We sell radio gear to people who fly aerobatic model aircraft, and they keep asking for a better rudder servo. I'd like us to make a digital RC servo in the standard size. On the 4.8 V receiver pack it should stall at 0.93 N m, hold 0.31 N m for as long as the pilot likes, and swing 60° in 0.19 s unloaded. It has to feel instant: half speed within 30 ms of the command, with the horn free. Travel is 60° each way, with no more than 1° of free play. The push rod can pull 47 N on a 20 mm horn.

It drops into the usual 41 × 20.5 mm opening, lead end first. There is 30 mm of depth below the tabs' undersides and 22 mm above them, horn screw included. The tabs are 2.5 mm thick, with 4.5 mm holes on 48.8 × 9.6 mm, open to the ends through 2.4 mm slots for the rubber grommets. It must take the common 25-tooth, 5.9 mm horns and plug into a keyed receiver socket with three 0.64 mm square pins at 2.54 mm pitch. Keep it under 55 g with its lead, and under 2 A at stall. It will see fuel mist, dust and vibration, from -10 to 45 °C.

Plan on 20,000 a year at about $25 each to build. We have moulding, machining and assembly in house, with the usual outside firms for castings, sheet metal, gears, powder-metal parts, rubber, electronics and catalogue hardware.

**Design reasoning**

**What the rudder asks of the servo**

The 47 N rod load on a 20 mm horn is 0.94 N m, so rod load and stall torque are one load case. The 60° in 0.19 s is just over 52 rpm. The 2 A limit at 4.8 V leaves less than 10 W for the motor. The opening leaves a body about 40 × 20 mm, and with 1.2 mm walls the room inside is 17.6 mm wide. That width governs the motor and every gear.

Dimensions below are in mm. Heights are from the base, and x runs from mid-length away from the output.

**Main choices**

| Choice | Taken | Alternative and why it loses |
|---|---|---|
| Motor | Coreless brushed, 17 × 18 | A 13 × 11.5 iron rotor weighs about 12 g and has three times the inertia. At equal torque it needs about 40 ms to half speed, against 30 allowed. |
| Reduction | Four spur stages | With the output stage at 2.78:1, two more stages would need 9.4:1 each. Even at module 0.3, a 9-tooth pinion then needs a 25 mm wheel in a 17.6 mm room. |
| Loaded gears | Moulded carbon-filled PEEK | In steel, the same 2.3 cm³ weighs 18 g instead of 3 g and takes the servo to about 65 g. Narrower steel gears would weigh less but, cut or sintered, cost more each than mouldings, against the $25 aim. |
| Case | Three nylon mouldings | An aluminium middle would cool the motor better, but needs far more machining per piece. A tub with one lid gives no access to both the gears above the deck and the wiring below it. |

**Motor and response**

The motor runs at 16,000 rpm. A winding for 12,800 rpm would take 0.21 s for the 60°. At full drive the faster one stalls at 7.1 mN m through the bridge, but takes 2.5 A from the pack. The firmware therefore limits the drive, to 82% at standstill and less tightly as the horn gains speed, so that the motor never gives more than 5.8 mN m. That takes 8 W, or 1.7 A.

The rotor weighs 1.7 g. With all of that at the winding's 6.9 mm radius, the inertia is 8.1 × 10⁻⁸ kg m². The time constant is 8.1 × 10⁻⁸ × 1,680 / 0.0071 = 19 ms, so half speed comes after 14 ms with the drive limited. The firmware is to set the drive 300 times a second, which adds up to 3 ms.

**Four stages on three axes**

The axes stand in line at x = -10, 1.05 and 10.05.

| Mesh | Teeth | Module | Centres |
|---|---|---|---|
| Motor pinion to first wheel | 9:51 | 0.3 | 9.0 |
| First pinion to second gear | 11:49 | 0.3 | 9.0 |
| Second gear to third | 8:28 | 0.5 | 9.0 |
| Third gear to output | 9:25 | 0.65 | 11.05 |

The ratio is 245:1. At 90% per mesh, 5.8 mN m × 245 × 0.66 = 0.93 N m. Speed is 16,000 / 245 = 65 rpm.

The first and third gears share the centre pin. The second gear turns directly above the motor, so its pin cannot reach the deck. A hood over the motor pinion carries that pin, and the second gear is a hollow hat that covers the hood. The hood is open on one side for the first wheel.

At stall the output teeth carry 0.93 N m / 8.125 mm = 114 N over a 5.3 mm face. I share the height so that the three loaded meshes bear alike. Root stress is about 100 MPa by estimate. Conditioned nylon is good for about 110 MPa, which is too little margin where stripped teeth leave a model in flight without its rudder. The second, third and output gears are therefore moulded in PEEK with 30% carbon fibre, good for about 200 MPa. It costs more, needs hotter moulds and stretches less, so the horn screw's thread in it must be tested.

The tooth forces also bend the 2 mm centre pin. The lower bush takes 68 N, and 68 × 6.1 / 0.785 mm³ = 530 MPa, so the pin is hardened steel.

**Output shaft, horn load and stops**

Two 6 × 10 × 2.5 ball bearings sit 9.9 mm apart. The rod's 47 N acts up to 7.05 mm above the upper one, which takes 47 × 16.95 / 9.9 = 80 N from it. With the tooth load the worst sums are about 103 N above and 135 N below. A bearing this size carries about 200 N static.

The lower bearing stands on a hollow pedestal, which lets the potentiometer's shaft reach the gear from below. The spline root is the shaft's weakest section: 930 N mm / 28 mm³ = 33 MPa in shear. The rod adds 47 × 3.4 / 14 = 11 MPa in bending. Together they act like 58 MPa in tension which, even doubled for the notches, stays below PEEK's 200 MPa.

Each bearing is pressed in by its outer ring and slips on its journal, so no press force passes through the balls. A lug on the gear meets posts in the top case at 90° each way.

**Reading the angle without adding play**

The potentiometer and the output gear can never be exactly in line. A small nylon key grips the shaft's blade across one pair of flats and the gear across the other. It slides at right angles in each, so offset hardly loads the track.

**Pieces and how they are made**

At 20,000 a year moulds pay for themselves. They do not hold bearing fits, so those seats are cut afterwards.

| Piece | Material | Process |
|---|---|---|
| Top and middle case | PA6-GF30 | Moulded with draft; bearing, pin and motor seats milled |
| Bottom cover | PA6-GF30 | Moulded |
| Output gear | PEEK-CF30 | Moulded; journal and bearing seat turned |
| Second and third gears | PEEK-CF30 | Moulded, fed on the axis so that no flow fronts meet in the teeth; bores reamed |
| First wheel | Acetal | Moulded |
| First and motor pinions | Brass C360 | Turned, then hobbed |
| Pin bushes | Brass C360 | Turned, knurled, reamed |
| Potentiometer key, plug shell | PA6 | Moulded |
| Lead grommet | NBR | Transfer moulded |
| Control board | FR4 | Two-layer, assembled |
| Label, insulating pad | PET, foam | Die cut |

The motor, potentiometer, bearings, pins, O-rings, screws and plug contacts are bought.

**Keeping fuel out**

A 0.6 mm cord lies in a 0.45 mm deep groove at each case joint and is squeezed 25%. There is also a ring on the shaft, one under each case screw, and the grommet where the lead leaves.

**Wiring**

The lead is a flat ribbon of three 1.4 mm cores. Two wires run to the motor and three to the potentiometer. The potentiometer's wires have a loop, so the board can be soldered outside the case. No wire crosses a moving joint.

**Assembly and service**

1. Press the lower bush into the deck. Fit the motor, with its pinion bonded on, and the potentiometer from below.
2. Slide the first gear in over the pinion through the hood's window and drop it into mesh. Fit both pins.
3. Fit the output gear with its key and lower bearing, then the second and third gears. Grease them.
4. Close the top case and turn the servo over.
5. Solder the lead and the potentiometer's wires to the board, lay it on its ledges, solder the motor's wires and seat the grommet.
6. Fit the bottom cover and drive four long screws through it and the middle case into the top case.

The same four screws open it, and the output gear lifts off by hand once the third gear is out. They form their threads in nylon, so the case should not be opened often.

**Check against the brief**

The model that follows leaves out the firmware. Its limits on drive and heat must be written and tested before release.

- Stall torque 0.93 N m: to be tested. The calculation just reaches it, at an assumed 90% per mesh. Tooth strength at stall needs testing too, above all hot.
- 60° in 0.19 s: to be tested. The calculation gives 60 / 391 = 0.153 s at 391°/s, and the run-up adds 0.02 s, which makes 0.17 s. The need is still met at 60 / 0.17 = 353°/s, so drag in the gears may take about 10% of the speed. That drag is still to be measured.
- Half speed in 30 ms: to be tested. The calculation gives about 17 ms, but the firmware is still to be written.
- Holding 0.31 N m: to be tested. It takes about 0.75 A in the motor, or 0.75² × 1.8 Ω = 1 W, for an estimated 35 K rise.
- 47 N rod load: to be tested. The bearings and shaft carry it by calculation, and the teeth bear about half of what PEEK is good for in a single pull, but they are untried, above all in fatigue.
- Travel 60° each way: met, with stops at 90°.
- Free play 1°: not met at worst, and to be tested. Backlash gives 0.4°, and pin play brings the estimate to about 0.85°. Axes 0.02 mm out of place can add nearly 0.2°, which is too much at worst, so the seats' position or the teeth's backlash must be tightened before release.
- Opening 41 × 20.5: met by the body, 40.2 × 20.2 at its largest. The grommet's soft snout stands 4.3 mm out of the end wall, so that end goes in first.
- Depth 30 and height 22: met, 26.5 and 19.3.
- Tabs, horn spline and receiver plug: met. The tabs are 2.5 thick, with 4.5 holes on 48.8 × 9.6 and 2.4 slots. The spline has 25 teeth on 5.9, and the keyed plug takes three 0.64 pins at 2.54.
- Mass 55 g: to be weighed. The estimate is 50 g with lead.
- Current 2 A: to be tested. The calculation gives 1.7 A with the drive limited as above, but 2.5 A without.
- Fuel mist, dust, vibration and temperature: to be tested.
- 20,000 a year: not shown. The processes suit it, but at 80 servos a day over 250 days, the times for cutting seats and for assembly are still to be worked out.
- $25: not costed. Moulded gears and case, and catalogue bearings, serve it; the PEEK works against it. Quotes must settle it before release.

Still open: a crash can strip the teeth, in PEEK too. The buyer must be asked whether spare gears and a check after each crash will do. Nothing senses current or heat, and a stall puts up to 8 W into the motor. The winding, some 1.4 g of copper, then warms by about 15 K a second, which can't go on near fuel. The firmware therefore reckons the winding's heat from its drive and the horn's speed, starting from 45 °C, and at 100 °C cuts the motor to what holds 0.31 N m. That comes after nearly 4 s of stall, or little more than 1 s after long holding. A stall test must confirm the limit; failing that, the board needs a current sensor. A rod load above 0.31 N m can then push the horn back. How long the full 47 N lasts is a question for the buyer, and a longer pull needs a larger or better cooled motor. There is no brake, so only friction holds the horn when power is off; if the buyer can't allow that, a brake must be added.

design.py (build123d, millimetres) builds the pieces and their assembly, and ends with product, the parts list, where each made piece names the folder of its shop programs. Its other words: bodies: what moves as one, the first standing still; joins: how the copies of a body hold; joints: a tree, each at 0 in the pose drawn; flexible: thin and springy; stops: copies that meet at the end of a range; couples: gears, screws, belts and cables; cables: drawn only; order: each copy with the way it comes from, and how far; show: about six seconds of the product at work; yearly: how many are made in a year; spec: the ratings, loads, sizes and flows of such a product; drives: what moves each axis; tools: tool points with their payload; tolerances: datums, sizes and fits that matter, by piece. Part 1 of 2:

FILE: design.py
"""Standard-size digital coreless servo: three-part case, 245:1 spur train with resin wheels, potentiometer feedback."""

import math
from collections import namedtuple

from build123d import *


# Case
CASE_L, CASE_W, CASE_H, CASE_R, EDGE_R = 40, 20, 36.6, 1.4, 0.6
Z_COVER, Z_SEAM = 3.2, 23.5  # the two joint lines
DRAFT, DEEP_DRAFT, SHUT_DRAFT, STEEP_DRAFT = 1, 0.5, 3, 5
WALL, FLOOR, INSIDE_R = 1.2, 1.1, 0.4
ROOM_L, ROOM_W = CASE_L - 2 * WALL, CASE_W - 2 * WALL
FIT, END_PLAY, CLEAR, FLOAT, LEAD_IN, CHAMFER = 0.05, 0.05, 0.1, 0.2, 0.3, 0.15

# Top of the case; the pads' limits are given along x
Z_SHOULDER, KNEE_R = 36, 4
SHOULDER = [(-CASE_L / 2, 33.6), (-16, Z_SHOULDER), (1.8, Z_SHOULDER), (CASE_L / 2, 32)]
PAD_W, PAD_R, PAD_EDGE_R = 17.2, 1, 0.2
PANEL_TOP, PANEL_FOOT, Z_PANEL_FOOT = (-17.5, -0.1), (-19.2, 0), 33.8
LABEL_PAD_TOP, LABEL_PAD_FOOT, Z_LABEL_PAD_FOOT = (1.2, 14), (1.1, 16.1), 32.4
NOSE_R, NOTCH_R = 2, 3.3
X_LABEL, LABEL_L, LABEL_W, LABEL_T, LABEL_R = 7.7, 10.2, 15.2, 0.2, 0.5
LABEL_GAP, LABEL_SINK = 0.2, 0.25
BOSS_FOOT_D, BOSS_TOP_D, Z_BOSS, CROWN_D, Z_CROWN = 13.8, 11, 38.3, 10, 38.6

# Mounting tabs, for the standard servo bay
TABS_L, TAB_W, TAB_T, TAB_R, Z_TAB = 54.4, 17.2, 2.5, 1, 26.5
MOUNT_PITCH, MOUNT_D, MOUNT_SLOT = (48.8, 9.6), 4.5, 2.4
RIB_W, X_RIB_TIP, RIB_TIP_H, RIB_ROOT_H, RIB_R = 2.4, 24.7, 0.7, 1.2, 0.4

# Case joints: screws, lips and sealing rings
SCREW_PITCH, POST_R = (34.8, 14.8), 2
SCREW_CLEAR_D, SCREW_PILOT_D, SCREW_PILOT_DEPTH = 2.2, 1.7, 7
HEAD_BORE_D, HEAD_BORE_DEPTH, HEAD_GLAND_D, HEAD_GLAND_DEPTH, SCREW_CORD = 3.5, 1.3, 2.8, 0.6, 0.5
LIP_T, LIP_H, LIP_BREAK = 0.95, 0.7, 5
WELL_L, WELL_W = ROOM_L - 2 * (FIT + LIP_T), ROOM_W - 2 * (FIT + LIP_T)
CORD, GROOVE_W, GROOVE_DEPTH, GROOVE_R = 0.6, 0.8, 0.45, 1

# Gear train
# The shift sets a tooth's thickness and the backlash thins it. Its flank runs from the form circle to the tip, over a shallow, fully rounded root.
Gear = namedtuple("Gear", "module teeth pressure_angle shift tip_d form_d backlash")
MOTOR_PINION = Gear(0.3, 9, 20, 0.5, 3.55, 2.5, 0)
FIRST_WHEEL = Gear(0.3, 51, 20, -0.5, 15.6, 14.6, 0.06)
# The three loaded meshes share the height so that their roots bear alike: about 100 MPa at stall, with the notch and on one tooth.
FIRST_PINION = Gear(0.3, 11, 25, 0.35, 4.05, 2.95, 0.03)
SECOND_WHEEL = Gear(0.3, 49, 25, -0.35, 15.1, 14, 0.03)
SECOND_PINION = Gear(0.5, 8, 25, 0.4, 5.25, 3.5, 0.04)
THIRD_WHEEL = Gear(0.5, 28, 25, -0.4, 14.7, 13, 0)
THIRD_PINION = Gear(0.65, 9, 22.5, 0.2, 7.3, 5.35, 0.03)
OUTPUT_WHEEL = Gear(0.65, 25, 22.5, -0.2, 17.15, 15.2, 0)
TIP_ROOM, FACE_ROOM = 0.2, 0.3
X_OUTPUT = -10
X_CENTRE = X_OUTPUT + OUTPUT_WHEEL.module * (OUTPUT_WHEEL.teeth + THIRD_PINION.teeth) / 2
X_MOTOR = X_CENTRE + FIRST_WHEEL.module * (FIRST_WHEEL.teeth + MOTOR_PINION.teeth) / 2
Z_PINION, PINION_H, BOND_GAP = 20.9, 2.4, 0.02
Z_FIRST, FIRST_FACE, FIRST_H, SPIGOT_D = 21.5, 1.1, 3.35, 2.75
Z_SECOND, SECOND_FACE, SECOND_H = 22.9, 1.7, 11.3
Z_THIRD, THIRD_FACE, THIRD_H = 24.9, 3.6, 9.2
Z_OUTPUT, OUTPUT_FACE = 24.5, 5.7
HAT_D, HAT_BORE, HAT_H, HAT_TOP, HAT_HUB_D = 9.4, 7, 7.3, 1.2, 3.4
THIRD_HUB_D, THIRD_RIM_BORE, THIRD_RECESS, SPOKE_W = 4.6, 9.4, 1.2, 1.4
CENTRE_PIN_D, CENTRE_PIN_L, OUTER_PIN_D, OUTER_PIN_L = 2, 15.5, 1.5, 9
BUSH_D, BUSH_L, KNURL_PRESS = 3, 1.5, 0.03  # the crests of a knurl stand another 0.1 over
# Bores, journals and seats are closer than a mould holds, and are cut after moulding
PIN_PLAY, SLIP, PRESS, PIN_PRESS = 0.02, 0.01, 0.02, 0.01

# Output shaft: Futaba 25-tooth spline
SPLINE_TEETH, SPLINE_D, SPLINE_ROOT_D, SPLINE_LAND = 25, 5.9, 5.35, 0.2
Z_SPLINE, Z_SPLINE_TOP, Z_HORN_SCREW = 39.3, 42.7, 44.3

# Inside the output shaft, its MR106 bearings, seal and stop
# Each bearing is pressed in by its outer ring, and its inner ring slips on its journal.
HORN_PILOT_D, HORN_PILOT_DEPTH, CORING_D, Z_CORING = 2.2, 8.5, 3.4, 33
BEARING_BORE, BEARING_D, BEARING_W, INNER_RING_D, OUTER_RING_BORE = 6, 10, 2.5, 7.2, 8.8
JOURNAL_D, BEARING_SEAT_D = BEARING_BORE - SLIP, BEARING_D - PRESS
Z_UPPER_BEARING, COLLAR_D, RING_RELIEF = 34.4, 6.7, 0.15
Z_COLLAR, Z_GLAND = Z_UPPER_BEARING - FLOAT, Z_UPPER_BEARING + BEARING_W + RING_RELIEF
# The shaft ring is squeezed 14% in a gland that it fills to two thirds; the inner ring's face covers the gland's mouth.
SHAFT_CORD, GLAND_D, Z_GLAND_TOP, SHAFT_HOLE_D = 0.7, 7.2, 38, 6.3
TRAVEL, LUG_ANGLE, LUG_RADII, LUG_H = 90, 40, (5.4, 7.1), 2.2
KEY_L, KEY_W, KEY_H, KEY_R, KEY_GRIP, KEY_SLIDE, Z_KEY = 4.8, 3.4, 2, 0.6, 0.08, 0.4, 27.4

# Inside the top case
Z_ROOF = 35.1
ROOF = [(-CASE_L / 2, 32.2), (-15.2, Z_ROOF), (0, Z_ROOF), (CASE_L / 2, 30.8)]
DOME_W, DOME = 15, [(-2, Z_ROOF), (13.2, Z_ROOF), (15.4, 31)]
SEAT_D, SOCKET_BOSS_D, STOP_T = 12.4, 5, 2.4
Z_TOP_BUSH = Z_THIRD + THIRD_H + FLOAT
Z_SOCKET_BOSS = Z_TOP_BUSH + CLEAR
Z_TOP_SOCKET = Z_TOP_BUSH + BUSH_L
Z_STOP = Z_OUTPUT + OUTPUT_FACE + FACE_ROOM

# Deck of the middle case
Z_DECK = 21.1
Z_UNDER_DECK = Z_DECK - WALL
Z_LOWER_BUSH = Z_FIRST - END_PLAY - BUSH_L
Z_BUSH_BOSS = Z_LOWER_BUSH + BUSH_L - CLEAR
Z_PEDESTAL = Z_OUTPUT + BEARING_W - CLEAR
PEDESTAL_D, GUSSET_T, GUSSET_REACH, GUSSET_H = 6.7, 1, 8, 3
HOOD_D, Z_HOOD_ROOF, HOOD_ROOF_T, HOOD_NECK_D, Z_HOOD_TOP = 6.4, 25.6, 1, 4.2, 28.4
WINDOW_D, WINDOW_SETBACK, PINION_ROOM_D, PILOT_DEPTH = 7, 0.7, 4.1, 1.4
Z_OUTER_PIN = Z_HOOD_ROOF + HOOD_ROOF_T
POCKET_D, Z_CRADLE, X_CRADLE, CRADLE_T, FLUTE_W = 17.25, 10, 4.2, 1.1, 2.6

# Motor
Z_MOTOR, MOTOR_D, MOTOR_L, MOTOR_CAN_L, MOTOR_CAP_D, MOTOR_END_T = 19.5, 17, 18, 15.3, 13, 1
MOTOR_SHAFT_D, MOTOR_NOSE_D, MOTOR_NOSE_H, MOTOR_PCD, MOTOR_TAP_DEPTH = 1.5, 4.5, 1.2, 10, 3
COIL_D, COIL_T, COIL_L, AIR_GAP = 14.4, 0.6, 11.5, 0.2
MOTOR_SEAT, MOTOR_TAG_PITCH, MOTOR_TAG_REACH, Z_MOTOR_TAG = (14, 7.6), 6, 7.4, 2.8

# Potentiometer
Z_POT, POT_W, POT_H, POT_R, POT_EAR_T, POT_EAR_W, POT_SCREW_PITCH = 15.2, 10, 4.5, 1, 0.8, 3.2, 13.6
POT_BUSH_D, POT_BUSH_H, POT_SHAFT_D, POT_BLADE_T, POT_SHAFT_TOP, POT_SHAFT_PLAY = 4.4, 2.5, 3, 1.6, 14.1, 0.4
POT_TAG_X, POT_TAG_PITCH, POT_TAG_L, TAG_W, TAG_T = -3.8, 2.5, 1.8, 1.2, 0.3
SMALL_CLEAR_D, POT_PILOT_D, POT_PILOT_DEPTH = 1.8, 1.35, 4

# Control board and its seat
Z_BOARD, BOARD_T, BOARD_W, BOARD_ENDS = 6.4, 0.8, 17, (-17.6, 4)
BOARD_R, BOARD_GAP, BOARD_NOTCH = 0.5, 0.3, 2.5
LEDGE_XS, LEDGE_T, LEDGE_Y = (-13.2, 2.4), 1.1, 7.7
X_BOARD_KEY, BOARD_KEY_Y, BOARD_KEY_DROP = -5.5, 8, 1
LEAD_HOLES = {"black": (-14, 2.2), "red": (-14, 0), "white": (-14, -2.2)}
POT_HOLES = {"black": (-16.4, -POT_TAG_PITCH), "green": (-16.4, 0), "red": (-16.4, POT_TAG_PITCH)}
MOTOR_HOLES = {"red": (-1, MOTOR_TAG_PITCH / 2), "black": (-1, -MOTOR_TAG_PITCH / 2)}
X_FOAM, FOAM_L, FOAM_W, FOAM_T, FOAM_R = -7.2, 10, 14, 6, 1  # squeezed 30% by the controller, it holds the board on its ledges

# Wires and grommet
WIRE_D = 1.4
WEB_T, MOTOR_WIRE_D, POT_WIRE_D = 1, 0.9, 0.7
X_LOOP, Z_LOOP, LOOP_R = -6, 12.2, 2.4  # slack of the potentiometer's wires
NOTCH_W, NOTCH_H, GROMMET_SQUEEZE = 6, 3, 0.2
FLANGE, FLANGE_T, SNOUT_L, GROMMET_R = 0.6, 0.9, 3.4, 0.5
Z_LEAD = Z_COVER + NOTCH_H / 2

PLUG_L, PLUG_W, PLUG_T, PLUG_PITCH = 13.6, 8, 2.8, 2.54
FIN_T, FIN_H, FIN_L = 0.8, 0.8, 13.1  # the fin stops a reversed plug before a pin reaches a contact
PLUG_NOSE, CHAMBER, PLUG_PIN_HOLE, LATCH_W, LATCH_Z = 0.8, (1.6, 1.7), 0.9, 1.2, (3.4, 6.2)
CONTACT_W, CONTACT_L, CONTACT_T, LANCE_H = 1.25, 12, 0.2, 0.5
PLUG_FRONT, PLUG_DIP, PLUG_SWING, PLUG_LEAN = (-24.6, -18.5, 3.5), 29, 7, 8

LEAD = [
    (-18, 0, Z_LEAD, -90), (-24.4, 0, Z_LEAD, -90), (-28.4, -1.7, 5.9, -55), (-30.4, -6, 9.2, -10), (-28.8, -11, 13, 20),
    (-24.2, -13.3, 14.2, 35), (-17, -13, 12.4, 35), (-10, -11.9, 11.4, 25), (-3, -11.7, 10.9, 15), (4.5, -11.7, 10.4, 5),
    (11, -11.8, 10.6, 0), (16.4, -11.8, 10.9, 0), (20.2, -10.2, 11, 0), (21.8, -6.4, 11.1, 0), (21.8, 6.4, 11.8, 0),
    (20.2, 10.2, 12, 0), (16.4, 11.8, 12.2, 0), (0, 11.4, 13.4, 0), (-16.4, 11.8, 14.4, 0), (-20.2, 10.2, 14.7, 0),
    (-21.8, 6.4, 15, 0), (-21.8, 0, 16, 0), (-22.3, -6.4, 16.6, 0), (-20.5, -10.4, 16.9, 5), (-16.4, -12.1, 16.8, 10),
    (-10, -12.5, 15.9, 15), (-3, -12.5, 15.5, 10), (4.5, -12.3, 15.3, -5), (11, -12, 15.2, -10), (16.4, -11.9, 15.4, -5),
    (20.4, -10.2, 15.4, 0), (22.5, -6.4, 15.5, 0), (23.4, 0, 15.8, 0), (22.2, 6.4, 16.3, 0), (20.3, 10.2, 16.6, 0),
    (16.4, 11.8, 16.8, 0), (0, 11.4, 17.8, 0), (-16.4, 12.2, 19.1, 0), (-21.2, 10.8, 19.3, 10), (-24, 6.4, 18.2, 40),
    (-25.1, 0, 14.6, 90),
]

Screw = namedtuple("Screw", "d length pitch head_d head_h")
CASE_SCREW = Screw(2, 28, 0.6, 3.4, 1.1)
HORN_SCREW = Screw(2.6, 8, 0.9, 4.2, 1.5)
MOTOR_SCREW = Screw(1.6, 4, 0.35, 3.2, 1.3)
POT_SCREW = Screw(1.6, 4, 0.7, 3, 1.3)

UP = (Align.CENTER, Align.CENTER, Align.MIN)
DOWN = (Align.CENTER, Align.CENTER, Align.MAX)
FLIP = Rot(180, 0, 0)


def level(z):
    return Plane.XY.offset(z)


def lean(height, angle=DRAFT):
    """How far a drafted face moves in over a height."""
    return height * math.tan(math.radians(angle))


def polar(radius, degrees):
    return radius * math.cos(math.radians(degrees)), radius * math.sin(math.radians(degrees))


def gear_outline(gear, pinion=False):
    """Involute teeth, and roots that are one arc from flank to flank. A wheel has a tooth on +x, a pinion a gap on -x."""
    pitch, pitch_r, form_r = 360 / gear.teeth, gear.module * gear.teeth / 2, gear.form_d / 2
    base_r = pitch_r * math.cos(math.radians(gear.pressure_angle))
    thickness = gear.module * (math.pi / 2 + 2 * lean(gear.shift, gear.pressure_angle)) - gear.backlash

    def roll(r):
        return math.sqrt(max((r / base_r) ** 2 - 1, 0))

    def half_angle(r):
        return math.degrees(thickness / (2 * pitch_r) + roll(pitch_r) - math.atan(roll(pitch_r)) - roll(r) + math.atan(roll(r)))

    foot, tip = roll(form_r), roll(gear.tip_d / 2)
    flank = [base_r * math.hypot(1, foot + (tip - foot) * k / 5) for k in range(6)]
    with BuildSketch() as outline:
        with BuildLine():
            for tooth in range(gear.teeth):
                at = pitch * tooth + (180 + pitch / 2 if pinion else 0)
                rising, falling = (Spline(*(polar(r, at + side * half_angle(r)) for r in flank)) for side in (-1, 1))
                Line(rising @ 1, falling @ 1)
                root = polar(form_r, at + half_angle(form_r)), polar(form_r, at + pitch - half_angle(form_r))
                if form_r < base_r:
                    Line(falling @ 0, root[0])
                    Line(root[1], polar(base_r, at + pitch - half_angle(base_r)))
                TangentArc(*root, tangent=polar(-1, at + half_angle(form_r) - math.degrees(math.atan(foot))))
        make_face()
    return outline.sketch


def flatted(diameter, flat):
    """A circle with one flat, that far from its centre on +x."""
    with BuildSketch() as section:
        Circle(diameter / 2)
        with Locations((flat, 0)):
            Rectangle(diameter, diameter, align=(Align.MIN, Align.CENTER), mode=Mode.SUBTRACT)
    return section.sketch


def socket(diameter, depth):
    """A hole along +z with a lead-in at its mouth."""
    r = diameter / 2
    with BuildPart() as hole:
        with BuildSketch(Plane.XZ):
            Polygon((0, 0), (r + CHAMFER, 0), (r, LEAD_IN), (r, depth), (0, depth), align=None)
        revolve(axis=Axis.Z)
    return hole.part


def drafted(diameter, height, angle=DRAFT):
    """A round boss or core along +z that has this diameter at its foot."""
    with BuildPart() as cone:
        Cone(diameter / 2, diameter / 2 - lean(height, angle), height, align=UP)
    return cone.part


def side_view(line, bottom, knee=0):
    """The area under a line of (x, z) points, standing on the centre plane."""
    with BuildSketch(Plane.XZ) as view:
        Polygon((line[0][0], bottom), (line[-1][0], bottom), *reversed(line), align=None)
        if knee:
            fillet(view.vertices().sort_by(Axis.X)[2:-2], knee)
    return view.sketch


def between_posts(length, width, post_r=POST_R):
    """A room's plan, less the four screw posts in its corners."""
    with BuildSketch() as plan:
        Rectangle(length, width)
        reach = CASE_W / 2 - SCREW_PITCH[1] / 2
        with GridLocations(SCREW_PITCH[0] + 2 * reach, SCREW_PITCH[1] + 2 * reach, 2, 2):
            RectangleRounded(2 * (post_r + reach), 2 * (post_r + reach), post_r, mode=Mode.SUBTRACT)
    return plan.sketch


def lips():
    """The plan of the four lips that centre one case part in the next."""
    inset = 2 * (POST_R + INSIDE_R)
    with BuildSketch() as plan:
        with GridLocations(0, WELL_W + LIP_T, 1, 2):
            Rectangle(SCREW_PITCH[0] - inset, LIP_T)
        with GridLocations(WELL_L + LIP_T, 0, 2, 1):
            Rectangle(LIP_T, SCREW_PITCH[1] - inset)
    return plan.sketch


def ring_groove():
    """The plan of a sealing ring's groove, just outside the lips."""
    length, width = ROOM_L - 2 * FIT, ROOM_W - 2 * FIT
    with BuildSketch() as plan:
        RectangleRounded(length + 2 * GROOVE_W, width + 2 * GROOVE_W, GROOVE_R + GROOVE_W)
        RectangleRounded(length, width, GROOVE_R, mode=Mode.SUBTRACT)
    return plan.sketch


def raised_pad(top, foot, z_foot):
    """One of the two flat pads on the shoulders, between its x limits at the top and at its foot."""
    with BuildPart() as pad:
        for (x0, x1), z in ((foot, z_foot), (top, CASE_H)):
            with BuildSketch(level(z)):
                with Locations(((x0 + x1) / 2, 0)):
                    RectangleRounded(x1 - x0, PAD_W + 2 * lean(CASE_H - z), PAD_R)
        loft(ruled=True)
    return pad.part


def top_skin():
    """The outside of the top case: shoulders, pads, shaft boss and mounting tabs."""
    with BuildPart() as panel:
        add(raised_pad(PANEL_TOP, PANEL_FOOT, Z_PANEL_FOOT))
        with Locations(Pos(X_CENTRE, 0, CASE_H) * FLIP):
            add(drafted(2 * NOTCH_R, CASE_H - Z_PANEL_FOOT), mode=Mode.SUBTRACT)
        fillet(panel.edges().group_by(Axis.Z)[-1], PAD_EDGE_R)
    with BuildPart() as label_pad:
        add(raised_pad(LABEL_PAD_TOP, LABEL_PAD_FOOT, Z_LABEL_PAD_FOOT))
        with Locations((X_CENTRE, 0, Z_ROOF)):
            add(drafted(2 * NOSE_R, CASE_H - Z_ROOF))
        fillet(label_pad.edges().group_by(Axis.Z)[-1], PAD_EDGE_R)
    with BuildPart() as tabs:
        with BuildSketch(level(Z_TAB)):
            RectangleRounded(TABS_L, TAB_W, TAB_R)
            with GridLocations(*MOUNT_PITCH, 2, 2):
                Circle(MOUNT_D / 2, mode=Mode.SUBTRACT)
            with GridLocations(TABS_L, MOUNT_PITCH[1], 2, 2):
                Rectangle(MOUNT_D, MOUNT_SLOT, mode=Mode.SUBTRACT)
        extrude(amount=TAB_T, taper=DRAFT)
    with BuildPart() as ribs:
        with BuildSketch(level(Z_TAB + TAB_T)):
            RectangleRounded(2 * X_RIB_TIP, RIB_W, EDGE_R)
        extrude(amount=RIB_ROOT_H, taper=STEEP_DRAFT)
        tip, root = Z_TAB + TAB_T + RIB_TIP_H, Z_TAB + TAB_T + RIB_ROOT_H
        crest = [(-X_RIB_TIP, tip), (-ROOM_L / 2, root), (ROOM_L / 2, root), (X_RIB_TIP, tip)]
        extrude(side_view(crest, Z_TAB), RIB_W, both=True, mode=Mode.INTERSECT)
        brow = ribs.faces().filter_by(lambda face: face.normal_at().Z > 0.5).edges()
        fillet(brow.filter_by(lambda edge: abs(edge.center().Y) > RIB_R or abs(edge.center().X) > CASE_L / 2), RIB_R)
    # Under the tabs the end walls are drafted the other way, for the core that forms them.
    with BuildPart() as under_tabs:
        for z in (Z_SEAM, Z_TAB):
            with BuildSketch(level(z)):
                Rectangle(CASE_L + 2 * lean(z - Z_SEAM), TAB_W + 2 * lean(Z_TAB - z, SHUT_DRAFT))
        loft(ruled=True)
    with BuildPart() as skin:
        with BuildSketch(level(Z_SEAM)):
            RectangleRounded(CASE_L, CASE_W, CASE_R)
        extrude(amount=CASE_H - Z_SEAM, taper=DRAFT)
        extrude(side_view(SHOULDER, Z_SEAM, KNEE_R), CASE_W, both=True, mode=Mode.INTERSECT)
        rim = skin.faces().filter_by(lambda face: face.normal_at().Z > 0.5).edges()
        fillet(rim.filter_by(lambda edge: abs(edge.center().X) > ROOM_L / 2 or abs(edge.center().Y) > ROOM_W / 2), EDGE_R)
        add([panel.part, label_pad.part, tabs.part, ribs.part, under_tabs.part])
        with Locations((X_OUTPUT, 0, CASE_H)):
            Cone(BOSS_FOOT_D / 2, BOSS_TOP_D / 2, Z_BOSS - CASE_H, align=UP)
            Cylinder(CROWN_D / 2, Z_CROWN - CASE_H, align=UP)
        with Locations((X_LABEL, 0, CASE_H)):
            Box(LABEL_L + 2 * LABEL_GAP, LABEL_W + 2 * LABEL_GAP, LABEL_SINK, align=DOWN, mode=Mode.SUBTRACT)
    return skin.part


def gear_room():
    """The hollow of the top case, round its screw posts, bearing seat, pin bosses and stops."""
    height = Z_ROOF - Z_SEAM
    with BuildPart() as dome:
        with BuildSketch(level(Z_SEAM)):
            Rectangle(ROOM_L, DOME_W + 2 * lean(height, DEEP_DRAFT))
        extrude(amount=height, taper=DEEP_DRAFT)
        extrude(side_view(DOME, Z_TAB), CASE_W, both=True, mode=Mode.INTERSECT)
    with BuildPart() as room:
        extrude(level(Z_SEAM) * between_posts(ROOM_L, ROOM_W), height, taper=DEEP_DRAFT)
        extrude(side_view(ROOF, Z_SEAM), CASE_W, both=True, mode=Mode.INTERSECT)
        add(dome.part)
        # The posts at the output end are hollowed for the output gear.
        with Locations((X_OUTPUT, 0, Z_SEAM)):
            add(drafted(OUTPUT_WHEEL.tip_d + 2 * TIP_ROOM, Z_STOP - Z_SEAM, DEEP_DRAFT))
        with Locations((X_OUTPUT, 0, Z_UPPER_BEARING)):
            add(drafted(SEAT_D, WALL, -DRAFT), mode=Mode.SUBTRACT)
        with Locations((X_CENTRE, 0, Z_SOCKET_BOSS), (X_MOTOR, 0, Z_SOCKET_BOSS)):
            add(drafted(SOCKET_BOSS_D, WALL, -STEEP_DRAFT), mode=Mode.SUBTRACT)
        # Two stop posts meet the lug of the output gear.
        with BuildSketch(level(Z_STOP)):
            with Locations(Location((X_OUTPUT, 0), 180 - TRAVEL - LUG_ANGLE / 2)), Locations((LUG_RADII[0], -FIT)):
                Rectangle(CASE_W / 2, STOP_T, align=(Align.MIN, Align.MAX))
            mirror(about=Plane.XZ)
        extrude(amount=CASE_H - Z_STOP, taper=-DEEP_DRAFT, mode=Mode.SUBTRACT)
    return room.part


def make_top_case():
    with BuildPart() as case:
        add(top_skin())
        add(gear_room(), mode=Mode.SUBTRACT)
        # Bearing seat, whose shoulder touches the outer ring only; gland of the shaft ring, and the shaft's hole
        with Locations((X_OUTPUT, 0, Z_UPPER_BEARING)):
            add(socket(BEARING_SEAT_D, BEARING_W), mode=Mode.SUBTRACT)
            Cylinder(OUTER_RING_BORE / 2, BEARING_W + RING_RELIEF, align=UP, mode=Mode.SUBTRACT)
        with Locations((X_OUTPUT, 0, Z_GLAND)):
            add(socket(GLAND_D, Z_GLAND_TOP - Z_GLAND), mode=Mode.SUBTRACT)
            Cylinder(SHAFT_HOLE_D / 2, Z_CROWN - Z_GLAND, align=UP, mode=Mode.SUBTRACT)
        # Sockets of the centre pin's bush and of the outer pin
        for x, diameter in ((X_CENTRE, BUSH_D - KNURL_PRESS), (X_MOTOR, OUTER_PIN_D + SLIP)):
            with Locations((x, 0, Z_SOCKET_BOSS)):
                add(socket(diameter, Z_TOP_SOCKET - Z_SOCKET_BOSS), mode=Mode.SUBTRACT)
        with Locations(level(Z_SEAM)), GridLocations(*SCREW_PITCH, 2, 2):
            add(socket(SCREW_PILOT_D, SCREW_PILOT_DEPTH), mode=Mode.SUBTRACT)
    return case.part


def pinion_window():
    """The opening through the deck and into the hood, where the first wheel reaches the pinion."""
    with BuildPart() as window:
        extrude(Pos(X_MOTOR, 0, Z_MOTOR) * flatted(WINDOW_D, -WINDOW_SETBACK), Z_HOOD_ROOF - Z_MOTOR, taper=SHUT_DRAFT)
    return window.part


def motor_room():
    """The hollow of the middle case, round its motor cradle, potentiometer bosses and board ledges."""
    height = Z_UNDER_DECK - Z_COVER
    with BuildPart() as room:
        with BuildSketch(level(Z_COVER)):
            RectangleRounded(ROOM_L, ROOM_W, (ROOM_W - SCREW_PITCH[1]) / 2)
        extrude(amount=height, taper=DEEP_DRAFT)
        with BuildSketch(level(Z_CRADLE)):
            with Locations((X_CRADLE, 0)):
                Rectangle(CASE_L / 2, CASE_W, align=(Align.MIN, Align.CENTER))
            with Locations((X_MOTOR, 0)):
                Circle(POCKET_D / 2 + CRADLE_T)
        extrude(amount=height, taper=-DEEP_DRAFT, mode=Mode.SUBTRACT)
        with Locations(Pos(X_MOTOR, 0, Z_UNDER_DECK) * FLIP):
            add(drafted(POCKET_D, height, -DEEP_DRAFT))
        # Beside the motor the case screws run in open flutes.
        with BuildSketch(level(Z_COVER)):
            with Locations(Location((SCREW_PITCH[0] / 2, SCREW_PITCH[1] / 2), 45)), Locations((-FLUTE_W / 2, 0)):
                SlotCenterToCenter(FLUTE_W, FLUTE_W)
            mirror(about=Plane.XZ)
        extrude(amount=height, taper=DEEP_DRAFT)
        # Seat of the motor, and the boss under the centre pin
        with BuildSketch(level(Z_MOTOR)):
            with Locations((X_MOTOR, 0)):
                SlotOverall(*MOTOR_SEAT, rotation=90)
            with Locations((X_CENTRE, 0)):
                Circle(SOCKET_BOSS_D / 2)
        extrude(amount=WALL, taper=-STEEP_DRAFT, mode=Mode.SUBTRACT)
        with BuildSketch(level(Z_POT + POT_EAR_T)):
            with Locations((X_OUTPUT, 0)), GridLocations(0, POT_SCREW_PITCH + POT_EAR_W, 1, 2):
                SlotCenterToCenter(POT_EAR_W, POT_EAR_W, rotation=90)
        extrude(amount=POT_H, taper=-DEEP_DRAFT, mode=Mode.SUBTRACT)
        # Four ledges for the board, and a longer rib that keys it
        with BuildSketch(level(Z_BOARD + BOARD_T)):
            with Locations(*((x, 0) for x in LEDGE_XS)), GridLocations(0, CASE_W, 1, 2):
                Rectangle(LEDGE_T, CASE_W - 2 * LEDGE_Y)
        extrude(amount=height, taper=-DEEP_DRAFT, mode=Mode.SUBTRACT)
        with BuildSketch(level(Z_BOARD - BOARD_KEY_DROP)):
            with Locations((X_BOARD_KEY, CASE_W / 2)):
                Rectangle(LEDGE_T, CASE_W - 2 * BOARD_KEY_Y)
        extrude(amount=height, taper=-DEEP_DRAFT, mode=Mode.SUBTRACT)
    return room.part


def gusset():
    with BuildPart() as rib:
        with BuildSketch():
            Rectangle(GUSSET_REACH, GUSSET_T, align=(Align.MIN, Align.CENTER))
        extrude(amount=GUSSET_H, taper=DRAFT)
        extrude(side_view([(0, GUSSET_H), (PEDESTAL_D / 2, GUSSET_H), (GUSSET_REACH, LIP_H)], 0), GUSSET_T, both=True, mode=Mode.INTERSECT)
    return rib.part


def make_middle_case():
    height, journal_r = Z_SEAM - Z_COVER, JOURNAL_D / 2
    with BuildPart() as case:
        # It has the body's size at half height, which leaves a wall outside the ring's groove.
        with BuildSketch(level(Z_COVER)):
            RectangleRounded(CASE_L + lean(height, DEEP_DRAFT), CASE_W + lean(height, DEEP_DRAFT), CASE_R)
        extrude(amount=height, taper=DEEP_DRAFT)
        add(motor_room(), mode=Mode.SUBTRACT)
        # Gear deck inside its rim, with the lips and the ring's groove
        extrude(level(Z_DECK) * between_posts(WELL_L, WELL_W, SCREW_CLEAR_D / 2 + FLOOR), Z_SEAM - Z_DECK, mode=Mode.SUBTRACT)
        with BuildSketch(level(Z_SEAM)):
            add(lips())
            # The lips are broken where the first and second wheels come close.
            with Locations((X_CENTRE, 0), (X_MOTOR, 0)):
                Rectangle(LIP_BREAK, CASE_W, mode=Mode.SUBTRACT)
            with Locations((CASE_L / 2, 0)):
                Rectangle(4 * WALL, LIP_BREAK, mode=Mode.SUBTRACT)
        extrude(amount=LIP_H, taper=STEEP_DRAFT)
        extrude(level(Z_SEAM) * ring_groove(), -GROOVE_DEPTH, mode=Mode.SUBTRACT)
        # Pedestal of the lower bearing, on three gussets
        with BuildSketch(Plane.XZ):
            with Locations((X_OUTPUT, 0)):
                Polygon((0, Z_DECK), (PEDESTAL_D / 2, Z_DECK), (PEDESTAL_D / 2 - lean(Z_OUTPUT - Z_DECK, DEEP_DRAFT), Z_OUTPUT),
                        (journal_r, Z_OUTPUT), (journal_r, Z_PEDESTAL - LEAD_IN), (journal_r - LEAD_IN, Z_PEDESTAL), (0, Z_PEDESTAL), align=None)
        revolve(axis=Axis((X_OUTPUT, 0, 0), (0, 0, 1)))
        with Locations((X_OUTPUT, 0, Z_DECK)), PolarLocations(0, 3, 90, 270):
            add(gusset())
        # Rim and pedestal are hollowed for the first wheel.
        with Locations((X_CENTRE, 0, Z_DECK)):
            add(drafted(FIRST_WHEEL.tip_d + 2 * TIP_ROOM, Z_OUTPUT - Z_DECK, -DEEP_DRAFT), mode=Mode.SUBTRACT)
        # Hood over the pinion, which carries the outer pin
        with Locations((X_MOTOR, 0, Z_DECK)):
            add(drafted(HOOD_D, Z_OUTER_PIN - Z_DECK, SHUT_DRAFT))
        with Locations((X_MOTOR, 0, Z_OUTER_PIN)):
            add(drafted(HOOD_NECK_D, Z_HOOD_TOP - Z_OUTER_PIN, SHUT_DRAFT))
        add(pinion_window(), mode=Mode.SUBTRACT)
        # Motor: pilot for its nose, room for its pinion, holes for its screws
        with Locations((X_MOTOR, 0, Z_MOTOR)):
            add(socket(MOTOR_NOSE_D + SLIP, PILOT_DEPTH), mode=Mode.SUBTRACT)
            add(drafted(PINION_ROOM_D, Z_HOOD_ROOF - Z_MOTOR, DEEP_DRAFT), mode=Mode.SUBTRACT)
            with GridLocations(0, MOTOR_PCD, 1, 2):
                Cylinder(SMALL_CLEAR_D / 2, Z_DECK - Z_MOTOR, align=UP, mode=Mode.SUBTRACT)
        # Sockets of the outer pin and of the centre pin's bush
        with Locations(Pos(X_MOTOR, 0, Z_HOOD_TOP) * FLIP):
            add(socket(OUTER_PIN_D - PIN_PRESS, Z_HOOD_TOP - Z_OUTER_PIN), mode=Mode.SUBTRACT)
        with Locations(Pos(X_CENTRE, 0, Z_BUSH_BOSS) * FLIP):
            add(drafted(HOOD_NECK_D, WALL, -STEEP_DRAFT))
            add(socket(BUSH_D - KNURL_PRESS, Z_BUSH_BOSS - Z_LOWER_BUSH), mode=Mode.SUBTRACT)
        # Potentiometer: pilot for its bush, way for its shaft, holes for its screws
        with Locations((X_OUTPUT, 0, Z_UNDER_DECK)):
            add(socket(POT_BUSH_D + CLEAR, POT_BUSH_H), mode=Mode.SUBTRACT)
        with Locations(Pos(X_OUTPUT, 0, Z_PEDESTAL) * FLIP):
            add(drafted(POT_SHAFT_D + POT_SHAFT_PLAY, Z_PEDESTAL - Z_UNDER_DECK, -DRAFT), mode=Mode.SUBTRACT)
        with Locations((X_OUTPUT, 0, Z_POT + POT_EAR_T)), GridLocations(0, POT_SCREW_PITCH, 1, 2):
            add(socket(POT_PILOT_D, POT_PILOT_DEPTH), mode=Mode.SUBTRACT)
        with Locations(level(Z_UNDER_DECK)), GridLocations(*SCREW_PITCH, 2, 2):
            Cylinder(SCREW_CLEAR_D / 2, Z_SEAM - Z_UNDER_DECK, align=UP, mode=Mode.SUBTRACT)
        # Notch for the lead's grommet
        with BuildSketch(Plane.YZ.offset(-CASE_L / 2)):
            with Locations((0, Z_COVER)):
                Trapezoid(NOTCH_W + 2 * lean(NOTCH_H), NOTCH_H, 90 - DRAFT, align=(Align.CENTER, Align.MIN))
        extrude(amount=2 * WALL, both=True, mode=Mode.SUBTRACT)
    return case.part


def make_bottom_cover():
    with BuildPart() as cover:
        with BuildSketch(level(Z_COVER)):
            RectangleRounded(CASE_L, CASE_W, CASE_R)
        extrude(amount=-Z_COVER, taper=DRAFT)
        fillet(cover.edges().group_by(Axis.Z)[0], EDGE_R)
        extrude(level(Z_COVER) * between_posts(WELL_L, WELL_W, HEAD_BORE_D / 2 + FLOOR), FLOOR - Z_COVER, taper=DRAFT, mode=Mode.SUBTRACT)
        fillet(cover.edges().filter_by_position(Axis.Z, FLOOR - FIT, FLOOR + FIT), LEAD_IN)
        with BuildSketch(level(Z_COVER)):
            add(lips())
            with Locations((-CASE_L / 2, 0)):
                Rectangle(4 * WALL, NOTCH_W + 2 * (FLANGE + GROMMET_SQUEEZE), mode=Mode.SUBTRACT)
        extrude(amount=LIP_H, taper=STEEP_DRAFT)
        extrude(level(Z_COVER) * ring_groove(), -GROOVE_DEPTH, mode=Mode.SUBTRACT)
        # Four posts catch the board in a knock.
        with BuildSketch(level(FLOOR)):
            with Locations(*((x, 0) for x in LEDGE_XS)), GridLocations(0, 2 * LEDGE_Y + WALL / 2, 1, 2):
                Rectangle(WALL, WALL)
        extrude(amount=Z_BOARD - BOARD_GAP - FLOOR, taper=DRAFT)
        # Screw holes, each with a gland for the ring under its head
        with GridLocations(*SCREW_PITCH, 2, 2):
            Cylinder(SCREW_CLEAR_D / 2, Z_COVER, align=UP, mode=Mode.SUBTRACT)
            Cylinder(HEAD_BORE_D / 2, HEAD_BORE_DEPTH, align=UP, mode=Mode.SUBTRACT)
            Cylinder(HEAD_GLAND_D / 2, HEAD_BORE_DEPTH + HEAD_GLAND_DEPTH, align=UP, mode=Mode.SUBTRACT)
    return cover.part


def make_label():
    with BuildPart() as label:
        with BuildSketch():
            RectangleRounded(LABEL_L, LABEL_W, LABEL_R)
        extrude(amount=LABEL_T)
    return label.part


def spline():
    """Futaba 25-tooth spline, with a lead-in for the horn."""
    height, pitch, land = Z_SPLINE_TOP - Z_SPLINE, 360 / SPLINE_TEETH, math.degrees(SPLINE_LAND / SPLINE_D)
    tooth = [(SPLINE_D / 2, -land), (SPLINE_D / 2, land), (SPLINE_ROOT_D / 2, (pitch - land) / 2), (SPLINE_ROOT_D / 2, (pitch + land) / 2)]
    with BuildPart() as teeth:
        with BuildSketch():
            Polygon(*(polar(r, k * pitch + angle) for k in range(SPLINE_TEETH) for r, angle in tooth), align=None)
        extrude(amount=height, taper=DEEP_DRAFT)
        Cone(SPLINE_D / 2 - CHAMFER + height, SPLINE_D / 2 - CHAMFER, height, align=UP, mode=Mode.INTERSECT)
    return teeth.part


def make_output_gear():
    """Wheel, stop lug, bearing seats and spline in one piece; z = 0 is the wheel's underside."""
    z_journal, z_sealing, z_spline, z_top = (z - Z_OUTPUT for z in (Z_COLLAR, Z_CROWN, Z_SPLINE, Z_SPLINE_TOP))
    with BuildPart() as gear:
        extrude(gear_outline(OUTPUT_WHEEL), OUTPUT_FACE)
        with BuildSketch(Plane.XZ):
            Polygon((0, OUTPUT_FACE), (COLLAR_D / 2 + lean(z_journal - OUTPUT_FACE), OUTPUT_FACE), (COLLAR_D / 2, z_journal),
                    (JOURNAL_D / 2, z_journal), (JOURNAL_D / 2, z_sealing), (SPLINE_D / 2 + SLIP, z_spline), (0, z_spline), align=None)
        revolve(axis=Axis.Z)
        with Locations(level(z_spline)):
            add(spline())
        with BuildSketch(level(OUTPUT_FACE)):
            Polygon(*(polar(LUG_RADII[k], 180 + side * LUG_ANGLE / 2) for k, side in ((0, -1), (1, -1), (1, 1), (0, 1))), align=None)
        extrude(amount=LUG_H, taper=DRAFT)
        # From below: the lower bearing's seat, the key's socket, and a coring
        add(socket(BEARING_SEAT_D, BEARING_W), mode=Mode.SUBTRACT)
        Cylinder(OUTER_RING_BORE / 2, BEARING_W + RING_RELIEF, align=UP, mode=Mode.SUBTRACT)
        with BuildSketch():
            RectangleRounded(KEY_W + KEY_SLIDE, KEY_L - KEY_GRIP, KEY_R)
        extrude(amount=Z_KEY + KEY_H - Z_OUTPUT, mode=Mode.SUBTRACT)
        add(drafted(CORING_D, Z_CORING - Z_OUTPUT), mode=Mode.SUBTRACT)
        with Locations(Pos(0, 0, z_top) * FLIP):
            add(socket(HORN_PILOT_D, HORN_PILOT_DEPTH), mode=Mode.SUBTRACT)
    return gear.part


def make_first_wheel():
    with BuildPart() as wheel:
        extrude(gear_outline(FIRST_WHEEL), FIRST_FACE)
        with Locations(Pos(0, 0, FIRST_FACE) * FLIP):
            add(socket(SPIGOT_D - KNURL_PRESS, FIRST_FACE), mode=Mode.SUBTRACT)
    return wheel.part


def make_first_pinion():
    """The first wheel is pressed on its knurled spigot, up to the teeth."""
    with BuildPart() as pinion:
        extrude(level(FIRST_FACE) * gear_outline(FIRST_PINION, pinion=True), FIRST_H - FIRST_FACE)
        Cylinder(SPIGOT_D / 2, FIRST_FACE, align=UP)
        Cylinder((CENTRE_PIN_D + PIN_PLAY) / 2, FIRST_H, align=UP, mode=Mode.SUBTRACT)
    return pinion.part


def make_second_gear():
    """Its hollow hat covers the hood, and lifts the pinion to the top level."""
    z_hub, z_ceiling = Z_HOOD_TOP + END_PLAY - Z_SECOND, HAT_H - HAT_TOP
    with BuildPart() as gear:
        extrude(gear_outline(SECOND_WHEEL), SECOND_FACE)
        add(drafted(HAT_D, HAT_H))
        fillet(gear.edges().group_by(Axis.Z)[-1], INSIDE_R)
        extrude(gear_outline(SECOND_PINION, pinion=True), SECOND_H)
        with BuildSketch(Plane.XZ) as hollow:
            Polygon((0, 0), (HAT_BORE / 2, 0), (HAT_BORE / 2 - lean(z_ceiling), z_ceiling), (HAT_HUB_D / 2 + LEAD_IN, z_ceiling),
                    (HAT_HUB_D / 2, z_hub), (0, z_hub), align=None)
            fillet(hollow.vertices().group_by(Axis.Y)[-1], INSIDE_R)
        revolve(axis=Axis.Z, mode=Mode.SUBTRACT)
        with Locations(level(z_hub)):
            add(socket(OUTER_PIN_D + PIN_PLAY, SECOND_H), mode=Mode.SUBTRACT)
    return gear.part


def make_third_gear():
    """The wheel is on top, and the pinion hangs down to the output gear."""
    with BuildPart() as gear:
        extrude(gear_outline(THIRD_PINION, pinion=True), THIRD_H)
        extrude(level(THIRD_H - THIRD_FACE) * gear_outline(THIRD_WHEEL), THIRD_FACE)
        with BuildSketch(level(THIRD_H)) as pockets:
            Circle(THIRD_RIM_BORE / 2)
            Circle(THIRD_HUB_D / 2, mode=Mode.SUBTRACT)
            with PolarLocations(THIRD_RIM_BORE / 2, 3):
                Rectangle(THIRD_RIM_BORE, SPOKE_W, mode=Mode.SUBTRACT)
            fillet(pockets.vertices(), INSIDE_R)
        extrude(amount=-THIRD_RECESS, taper=STEEP_DRAFT, mode=Mode.SUBTRACT)
        add(socket(CENTRE_PIN_D + PIN_PLAY, THIRD_H), mode=Mode.SUBTRACT)
    return gear.part


def make_motor_pinion():
    """It is bonded on the shaft, flush with its end, so that neither its thin rim nor the motor bears a press."""
    with BuildPart() as pinion:
        extrude(gear_outline(MOTOR_PINION, pinion=True), PINION_H)
        Cylinder((MOTOR_SHAFT_D + BOND_GAP) / 2, PINION_H, align=UP, mode=Mode.SUBTRACT)
    return pinion.part


def make_pin_bush():
    """Its outside is knurled."""
    with BuildPart() as bush:
        Cylinder(BUSH_D / 2, BUSH_L, align=UP)
        Cylinder((CENTRE_PIN_D + SLIP) / 2, BUSH_L, align=UP, mode=Mode.SUBTRACT)
        chamfer(bush.edges().filter_by(GeomType.CIRCLE), CHAMFER)
    return bush.part


def make_potentiometer_key():
    """An Oldham key without play: its ends grip the output gear and slide in x, its slot grips the blade and slides in y."""
    with BuildPart() as key:
        with BuildSketch():
            RectangleRounded(KEY_W, KEY_L, KEY_R)
        extrude(amount=KEY_H)
        chamfer(key.edges().group_by(Axis.Z)[-1], LEAD_IN)
        with BuildSketch():
            RectangleRounded(POT_BLADE_T - KEY_GRIP, POT_SHAFT_D + KEY_SLIDE, FLOAT)
        extrude(amount=KEY_H, mode=Mode.SUBTRACT)
        chamfer(key.faces().sort_by(Axis.Z)[0].inner_wires()[0].edges(), FLOAT)
    return key.part


def board_outline():
    """Notched for the case screws and the key rib, and hollowed round the motor."""
    x0, x1 = BOARD_ENDS
    with BuildSketch() as outline:
        with Locations(((x0 + x1) / 2, 0)):
            Rectangle(x1 - x0, BOARD_W)
        with Locations((X_MOTOR, 0)):
            Circle(MOTOR_D / 2 + BOARD_GAP, mode=Mode.SUBTRACT)
        with GridLocations(*SCREW_PITCH, 2, 2):
            Rectangle(2 * BOARD_NOTCH, 2 * BOARD_NOTCH, mode=Mode.SUBTRACT)
        fillet(outline.vertices(), BOARD_R)
        with Locations((X_BOARD_KEY, BOARD_W / 2)):
            RectangleRounded(LEDGE_T + 2 * BOARD_GAP, BOARD_W - 2 * BOARD_KEY_Y + 2 * BOARD_GAP, BOARD_R, mode=Mode.SUBTRACT)
    return outline.sketch


def make_control_board():
    with BuildPart() as board:
        extrude(board_outline(), BOARD_T)
    return board.part


def make_insulating_pad():
    with BuildPart() as pad:
        with BuildSketch():
            RectangleRounded(FOAM_L, FOAM_W, FOAM_R)
        extrude(amount=FOAM_T)
    return pad.part


def ribbon_section():
    """The three cores and the webs between them, across y. The notch squeezes the grommet on to this."""
    with BuildSketch(Plane.YZ) as section:
        with GridLocations(WIRE_D, 0, 3, 1):
            Circle(WIRE_D / 2)
        Rectangle(2 * WIRE_D, WEB_T)
    return section.sketch


def make_lead_grommet():
    """The origin lies on the lead's axis, in the outer face of the end wall."""
    neck_w, neck_h = NOTCH_W + 2 * GROMMET_SQUEEZE, NOTCH_H + 2 * GROMMET_SQUEEZE
    with BuildPart() as grommet:
        with BuildSketch(Plane.YZ):
            RectangleRounded(neck_w, neck_h, GROMMET_SQUEEZE)
        extrude(amount=WALL)
        with BuildSketch(Plane.YZ.offset(WALL)):
            with Locations((0, -neck_h / 2)):
                RectangleRounded(NOTCH_W + 2 * FLANGE, neck_h + FLANGE, GROMMET_R, align=(Align.CENTER, Align.MIN))
        extrude(amount=FLANGE_T)
        with BuildSketch(Plane.YZ):
            RectangleRounded(NOTCH_W + 2 * FLANGE, NOTCH_H + 2 * FLANGE, GROMMET_R)
        extrude(amount=-FLANGE_T)
        with BuildSketch(Plane.YZ.offset(-FLANGE_T)):
            RectangleRounded(neck_w + LEAD_IN, neck_h + LEAD_IN, 2 * GROMMET_R)
        extrude(amount=-SNOUT_L, taper=SHUT_DRAFT)
        extrude(ribbon_section(), 2 * SNOUT_L, both=True, mode=Mode.SUBTRACT)
    return grommet.part


def plug_chambers():
    with BuildPart() as chambers:
        with BuildSketch(level(PLUG_L)):
            with GridLocations(0, PLUG_PITCH, 1, 3):
                Rectangle(*CHAMBER)
        extrude(amount=PLUG_NOSE - PLUG_L, taper=DEEP_DRAFT)
    return chambers.part


def make_plug_shell():
    """Futaba J plug, for 0.64 square pins at 2.54 pitch. Its front is at z = 0, its key fin on the signal side."""
    with BuildPart() as shell:
        with BuildSketch(level(PLUG_L)):
            RectangleRounded(PLUG_T, PLUG_W, LEAD_IN)
        extrude(amount=-PLUG_L, taper=DEEP_DRAFT)
        with BuildSketch(level(PLUG_L)):
            with Locations((0, PLUG_W / 2)):
                Rectangle(FIN_T, 2 * FIN_H)
        extrude(amount=-FIN_L, taper=DEEP_DRAFT)
        add(plug_chambers(), mode=Mode.SUBTRACT)
        with BuildSketch():
            with GridLocations(0, PLUG_PITCH, 1, 3):
                Rectangle(PLUG_PIN_HOLE + LEAD_IN, PLUG_PIN_HOLE + LEAD_IN)
        extrude(amount=PLUG_NOSE, taper=2 * STEEP_DRAFT, mode=Mode.SUBTRACT)
        # Windows in which the contacts' lances catch
        with Locations((0, 0, sum(LATCH_Z) / 2)), GridLocations(0, PLUG_PITCH, 1, 3):
            Box(PLUG_T, LATCH_W, LATCH_Z[1] - LATCH_Z[0], align=(Align.MIN, Align.CENTER, Align.CENTER), mode=Mode.SUBTRACT)
    return shell.part


def make_plug_contact():
    """Crimp socket with a latching lance, in the plug's coordinates."""
    z_tip = LATCH_Z[1] - LEAD_IN
    with BuildPart() as contact:
        with BuildSketch(level(PLUG_NOSE)):
            Rectangle(CONTACT_W, CONTACT_W)
            with Locations((-CONTACT_T, 0)):
                Rectangle(CONTACT_W, CONTACT_W - 2 * CONTACT_T, mode=Mode.SUBTRACT)
        extrude(amount=CONTACT_L)
        with BuildSketch(Plane.XZ):
            wall = CONTACT_W / 2
            Polygon((wall - CONTACT_T, LATCH_Z[0]), (wall, LATCH_Z[0]), (wall + LANCE_H, z_tip), (wall + LANCE_H - CONTACT_T, z_tip), align=None)
        extrude(amount=LATCH_W / 3, both=True)
    return contact.part


def coil_cup(gap=0):
    """The self-supporting winding on its commutator disc, or with a gap the room in which it turns."""
    r = COIL_D / 2
    with BuildPart() as cup:
        with BuildSketch(Plane.XZ):
            Polygon((0, -gap), (r + gap, -gap), (r + gap, COIL_L + gap), (r - COIL_T - gap, COIL_L + gap),
                    (r - COIL_T - gap, COIL_T + gap), (0, COIL_T + gap), align=None)
        revolve(axis=Axis.Z)
    return cup.part


def make_motor_stator():
    """Can, inner magnet and brush cap; z = 0 is the front face."""
    with BuildPart() as stator:
        Cylinder(MOTOR_D / 2, MOTOR_CAN_L, align=DOWN)
        fillet(stator.edges().filter_by(GeomType.CIRCLE), LEAD_IN)
        Cylinder(MOTOR_CAP_D / 2, MOTOR_L, align=DOWN)
        Cylinder(MOTOR_NOSE_D / 2, MOTOR_NOSE_H, align=UP)
        with Locations((0, 0, Z_MOTOR_TAG - Z_MOTOR)), GridLocations(0, MOTOR_TAG_PITCH, 1, 2):
            Box(MOTOR_TAG_REACH, TAG_W, TAG_T, align=(Align.MAX, Align.CENTER, Align.CENTER))
        with Locations(level(MOTOR_END_T - MOTOR_CAN_L)):
            add(coil_cup(AIR_GAP), mode=Mode.SUBTRACT)
        with Locations(level(MOTOR_END_T - MOTOR_L)):
            Cylinder((MOTOR_SHAFT_D + FIT) / 2, MOTOR_L + MOTOR_NOSE_H, align=UP, mode=Mode.SUBTRACT)
        with GridLocations(0, MOTOR_PCD, 1, 2):
            Cylinder(MOTOR_SCREW.d / 2, MOTOR_TAP_DEPTH, align=DOWN, mode=Mode.SUBTRACT)
    return stator.part


def make_motor_rotor():
    z_end = MOTOR_END_T - MOTOR_L + END_PLAY
    with BuildPart() as rotor:
        with Locations(level(z_end)):
            Cylinder(MOTOR_SHAFT_D / 2, Z_PINION + PINION_H - Z_MOTOR - z_end, align=UP)
        chamfer(rotor.edges().filter_by(GeomType.CIRCLE), CHAMFER)
        with Locations(level(MOTOR_END_T - MOTOR_CAN_L)):
            add(coil_cup())
    return rotor.part


def make_potentiometer_body():
    """z = 0 is the back."""
    with BuildPart() as body:
        with BuildSketch():
            RectangleRounded(POT_W, POT_W, POT_R)
        extrude(amount=POT_H)
        with BuildSketch():
            SlotCenterToCenter(POT_SCREW_PITCH, POT_EAR_W, rotation=90)
            with GridLocations(0, POT_SCREW_PITCH, 1, 2):
                Circle(SMALL_CLEAR_D / 2, mode=Mode.SUBTRACT)
        extrude(amount=POT_EAR_T)
        Cylinder(POT_BUSH_D / 2, POT_H + POT_BUSH_H, align=UP)
        with Locations((POT_TAG_X, 0)), GridLocations(0, POT_TAG_PITCH, 1, 3):
            Box(TAG_T, TAG_W, POT_TAG_L, align=DOWN)
        with Locations(level(POT_EAR_T)):
            Cylinder((POT_SHAFT_D + FIT) / 2, POT_H + POT_BUSH_H, align=UP, mode=Mode.SUBTRACT)
    return body.part


def make_potentiometer_shaft():
    z_flat = Z_KEY - FACE_ROOM - Z_POT
    with BuildPart() as shaft:
        with Locations(level(POT_EAR_T + END_PLAY)):
            Cylinder(POT_SHAFT_D / 2, z_flat - POT_EAR_T - END_PLAY, align=UP)
        with BuildSketch(level(z_flat)):
            Circle(POT_SHAFT_D / 2)
            Rectangle(POT_BLADE_T, 2 * POT_SHAFT_D, mode=Mode.INTERSECT)
        extrude(amount=POT_SHAFT_TOP - z_flat)
        chamfer(shaft.edges().group_by(Axis.Z)[-1], LEAD_IN)
    return shaft.part

def make_bearing_ring(outside, bore):
    with BuildPart() as ring:
        Cylinder(outside / 2, BEARING_W, align=UP)
        Cylinder(bore / 2, BEARING_W, align=UP, mode=Mode.SUBTRACT)
        chamfer(ring.edges().filter_by(GeomType.CIRCLE), CHAMFER)
    return ring.part


def make_gear_pin(diameter, length):
    with BuildPart() as pin:
        Cylinder(diameter / 2, length, align=UP)
        chamfer(pin.edges().filter_by(GeomType.CIRCLE), CHAMFER)
    return pin.part


def make_case_ring():
    """A round O-ring, as it lies stretched in its groove."""
    length, width = ROOM_L - 2 * FIT + CORD, ROOM_W - 2 * FIT + CORD
    with BuildSketch() as plan:
        RectangleRounded(length, width, GROOVE_R + CORD / 2)
    with BuildPart() as ring:
        with BuildSketch(Plane.YZ):
            with Locations((width / 2, 0)):
                Circle(CORD / 2)
        sweep(path=plan.wire())
    return ring.part


def make_o_ring(bore, cord):
    with BuildPart() as ring:
        Torus((bore + cord) / 2, cord / 2)
    return ring.part


def make_screw(screw):
    """Pan head with a cross recess; the origin is under the head."""
    with BuildPart() as part:
        Cylinder(screw.head_d / 2, screw.head_h, align=UP)
        fillet(part.edges().group_by(Axis.Z)[-1], screw.head_h / 2)
        Cylinder(screw.d / 2, screw.length, align=DOWN)
        chamfer(part.edges().group_by(Axis.Z)[0], screw.d / 8)
        span = 0.62 * screw.head_d
        with BuildSketch(Plane.XZ):
            Polygon((-span / 2, screw.head_h), (-span / 8, screw.head_h / 5), (span / 8, screw.head_h / 5), (span / 2, screw.head_h), align=None)
        slot = extrude(amount=screw.d / 8, both=True, mode=Mode.PRIVATE)
        with PolarLocations(0, 2, 45, 180):
            add(slot, mode=Mode.SUBTRACT)
        with Locations(level(screw.head_h)):
            Cone(span / 8, span / 3, screw.head_h * 0.8, align=DOWN, mode=Mode.SUBTRACT)
    return part.part


PLUG = Pos(PLUG_FRONT) * Rot(0, 0, PLUG_SWING) * Rot(PLUG_DIP - 90, 0, 0) * Rot(0, 0, 180 - PLUG_LEAN)


def lead_core(colour, side):
    """One core of the ribbon, from its hole in the board to its contact in the plug; side 1 is black, -1 white."""
    centres = [Vector(station[:3]) for station in LEAD] + [(PLUG * Pos(0, 0, PLUG_L)).position]
    points = []
    for k, station in enumerate(LEAD):
        ahead = Vector(-1, 0, 0) if k < 2 else ((centres[k + 1] - centres[k]).normalized() + (centres[k] - centres[k - 1]).normalized()).normalized()
        left = Vector(0, 0, 1).cross(ahead).normalized()
        high, wide = polar(side * WIRE_D, station[3])
        points.append((centres[k] + ahead.cross(left) * high + left * wide, ahead))
    hole = Vector(*LEAD_HOLES[colour], Z_BOARD)
    contact = Plane(PLUG * Pos(0, -side * PLUG_PITCH, PLUG_NOSE + CONTACT_L))
    points = [(hole, Vector(-3, -side, -3).normalized()), *points, (contact.origin, -contact.z_dir)]
    return wire(colour, WIRE_D, *points)


def wire(colour, d, *points):
    return {"d": d, "finish": f"{colour} plastic", "through": [["case", list(at), list(way)] for at, way in points]}


def potentiometer_wire(colour, x, y):
    """With a loop that lets the board be soldered outside the case."""
    return wire(colour, POT_WIRE_D,
                ((X_OUTPUT + POT_TAG_X, y, Z_POT - POT_TAG_L), (1, 0, 0)), ((X_LOOP, y, Z_LOOP + LOOP_R), (1, 0, 0)),
                ((X_LOOP + LOOP_R, y, Z_LOOP), (0, 0, -1)), ((X_LOOP, y, Z_LOOP - LOOP_R), (-1, 0, 0)),
                ((x + LOOP_R + LEAD_IN, y, Z_LOOP - LOOP_R), (-1, 0, 0)), ((x, y, Z_BOARD + BOARD_T), (0, 0, -1)))


def tapping(screw):
    return [{"male": True, "d": screw.d, "pitch": -screw.pitch, "from": [0, 0, 0], "to": [0, 0, -screw.length]}]


def shaft(name, x, z, **more):
    return {"name": name, "type": "hinge", "on": "case", "moves": name, "at": [x, 0, z], "axis": [0, 0, 1], **more}


def mesh(follows, drive, pinion, wheel, between):
    return {"follows": follows, "drive": drive, "ratio": -wheel.teeth / pinion.teeth, "between": between}


def put(copies, way, travel):
    return {"put": copies, "from": list(way), "travel": travel}


def seat(at, **more):
    return {"at": at, "size": [-SEAT_BAND, SEAT_BAND], **more}


if __name__ == "__main__":
    inner_ring, outer_ring = make_bearing_ring(INNER_RING_D, BEARING_BORE), make_bearing_ring(BEARING_D, OUTER_RING_BORE)
    bush, contact = make_pin_bush(), make_plug_contact()
    case_ring, screw_ring = make_case_ring(), make_o_ring(CASE_SCREW.d, SCREW_CORD)
    case_screw, motor_screw, pot_screw = make_screw(CASE_SCREW), make_screw(MOTOR_SCREW), make_screw(POT_SCREW)
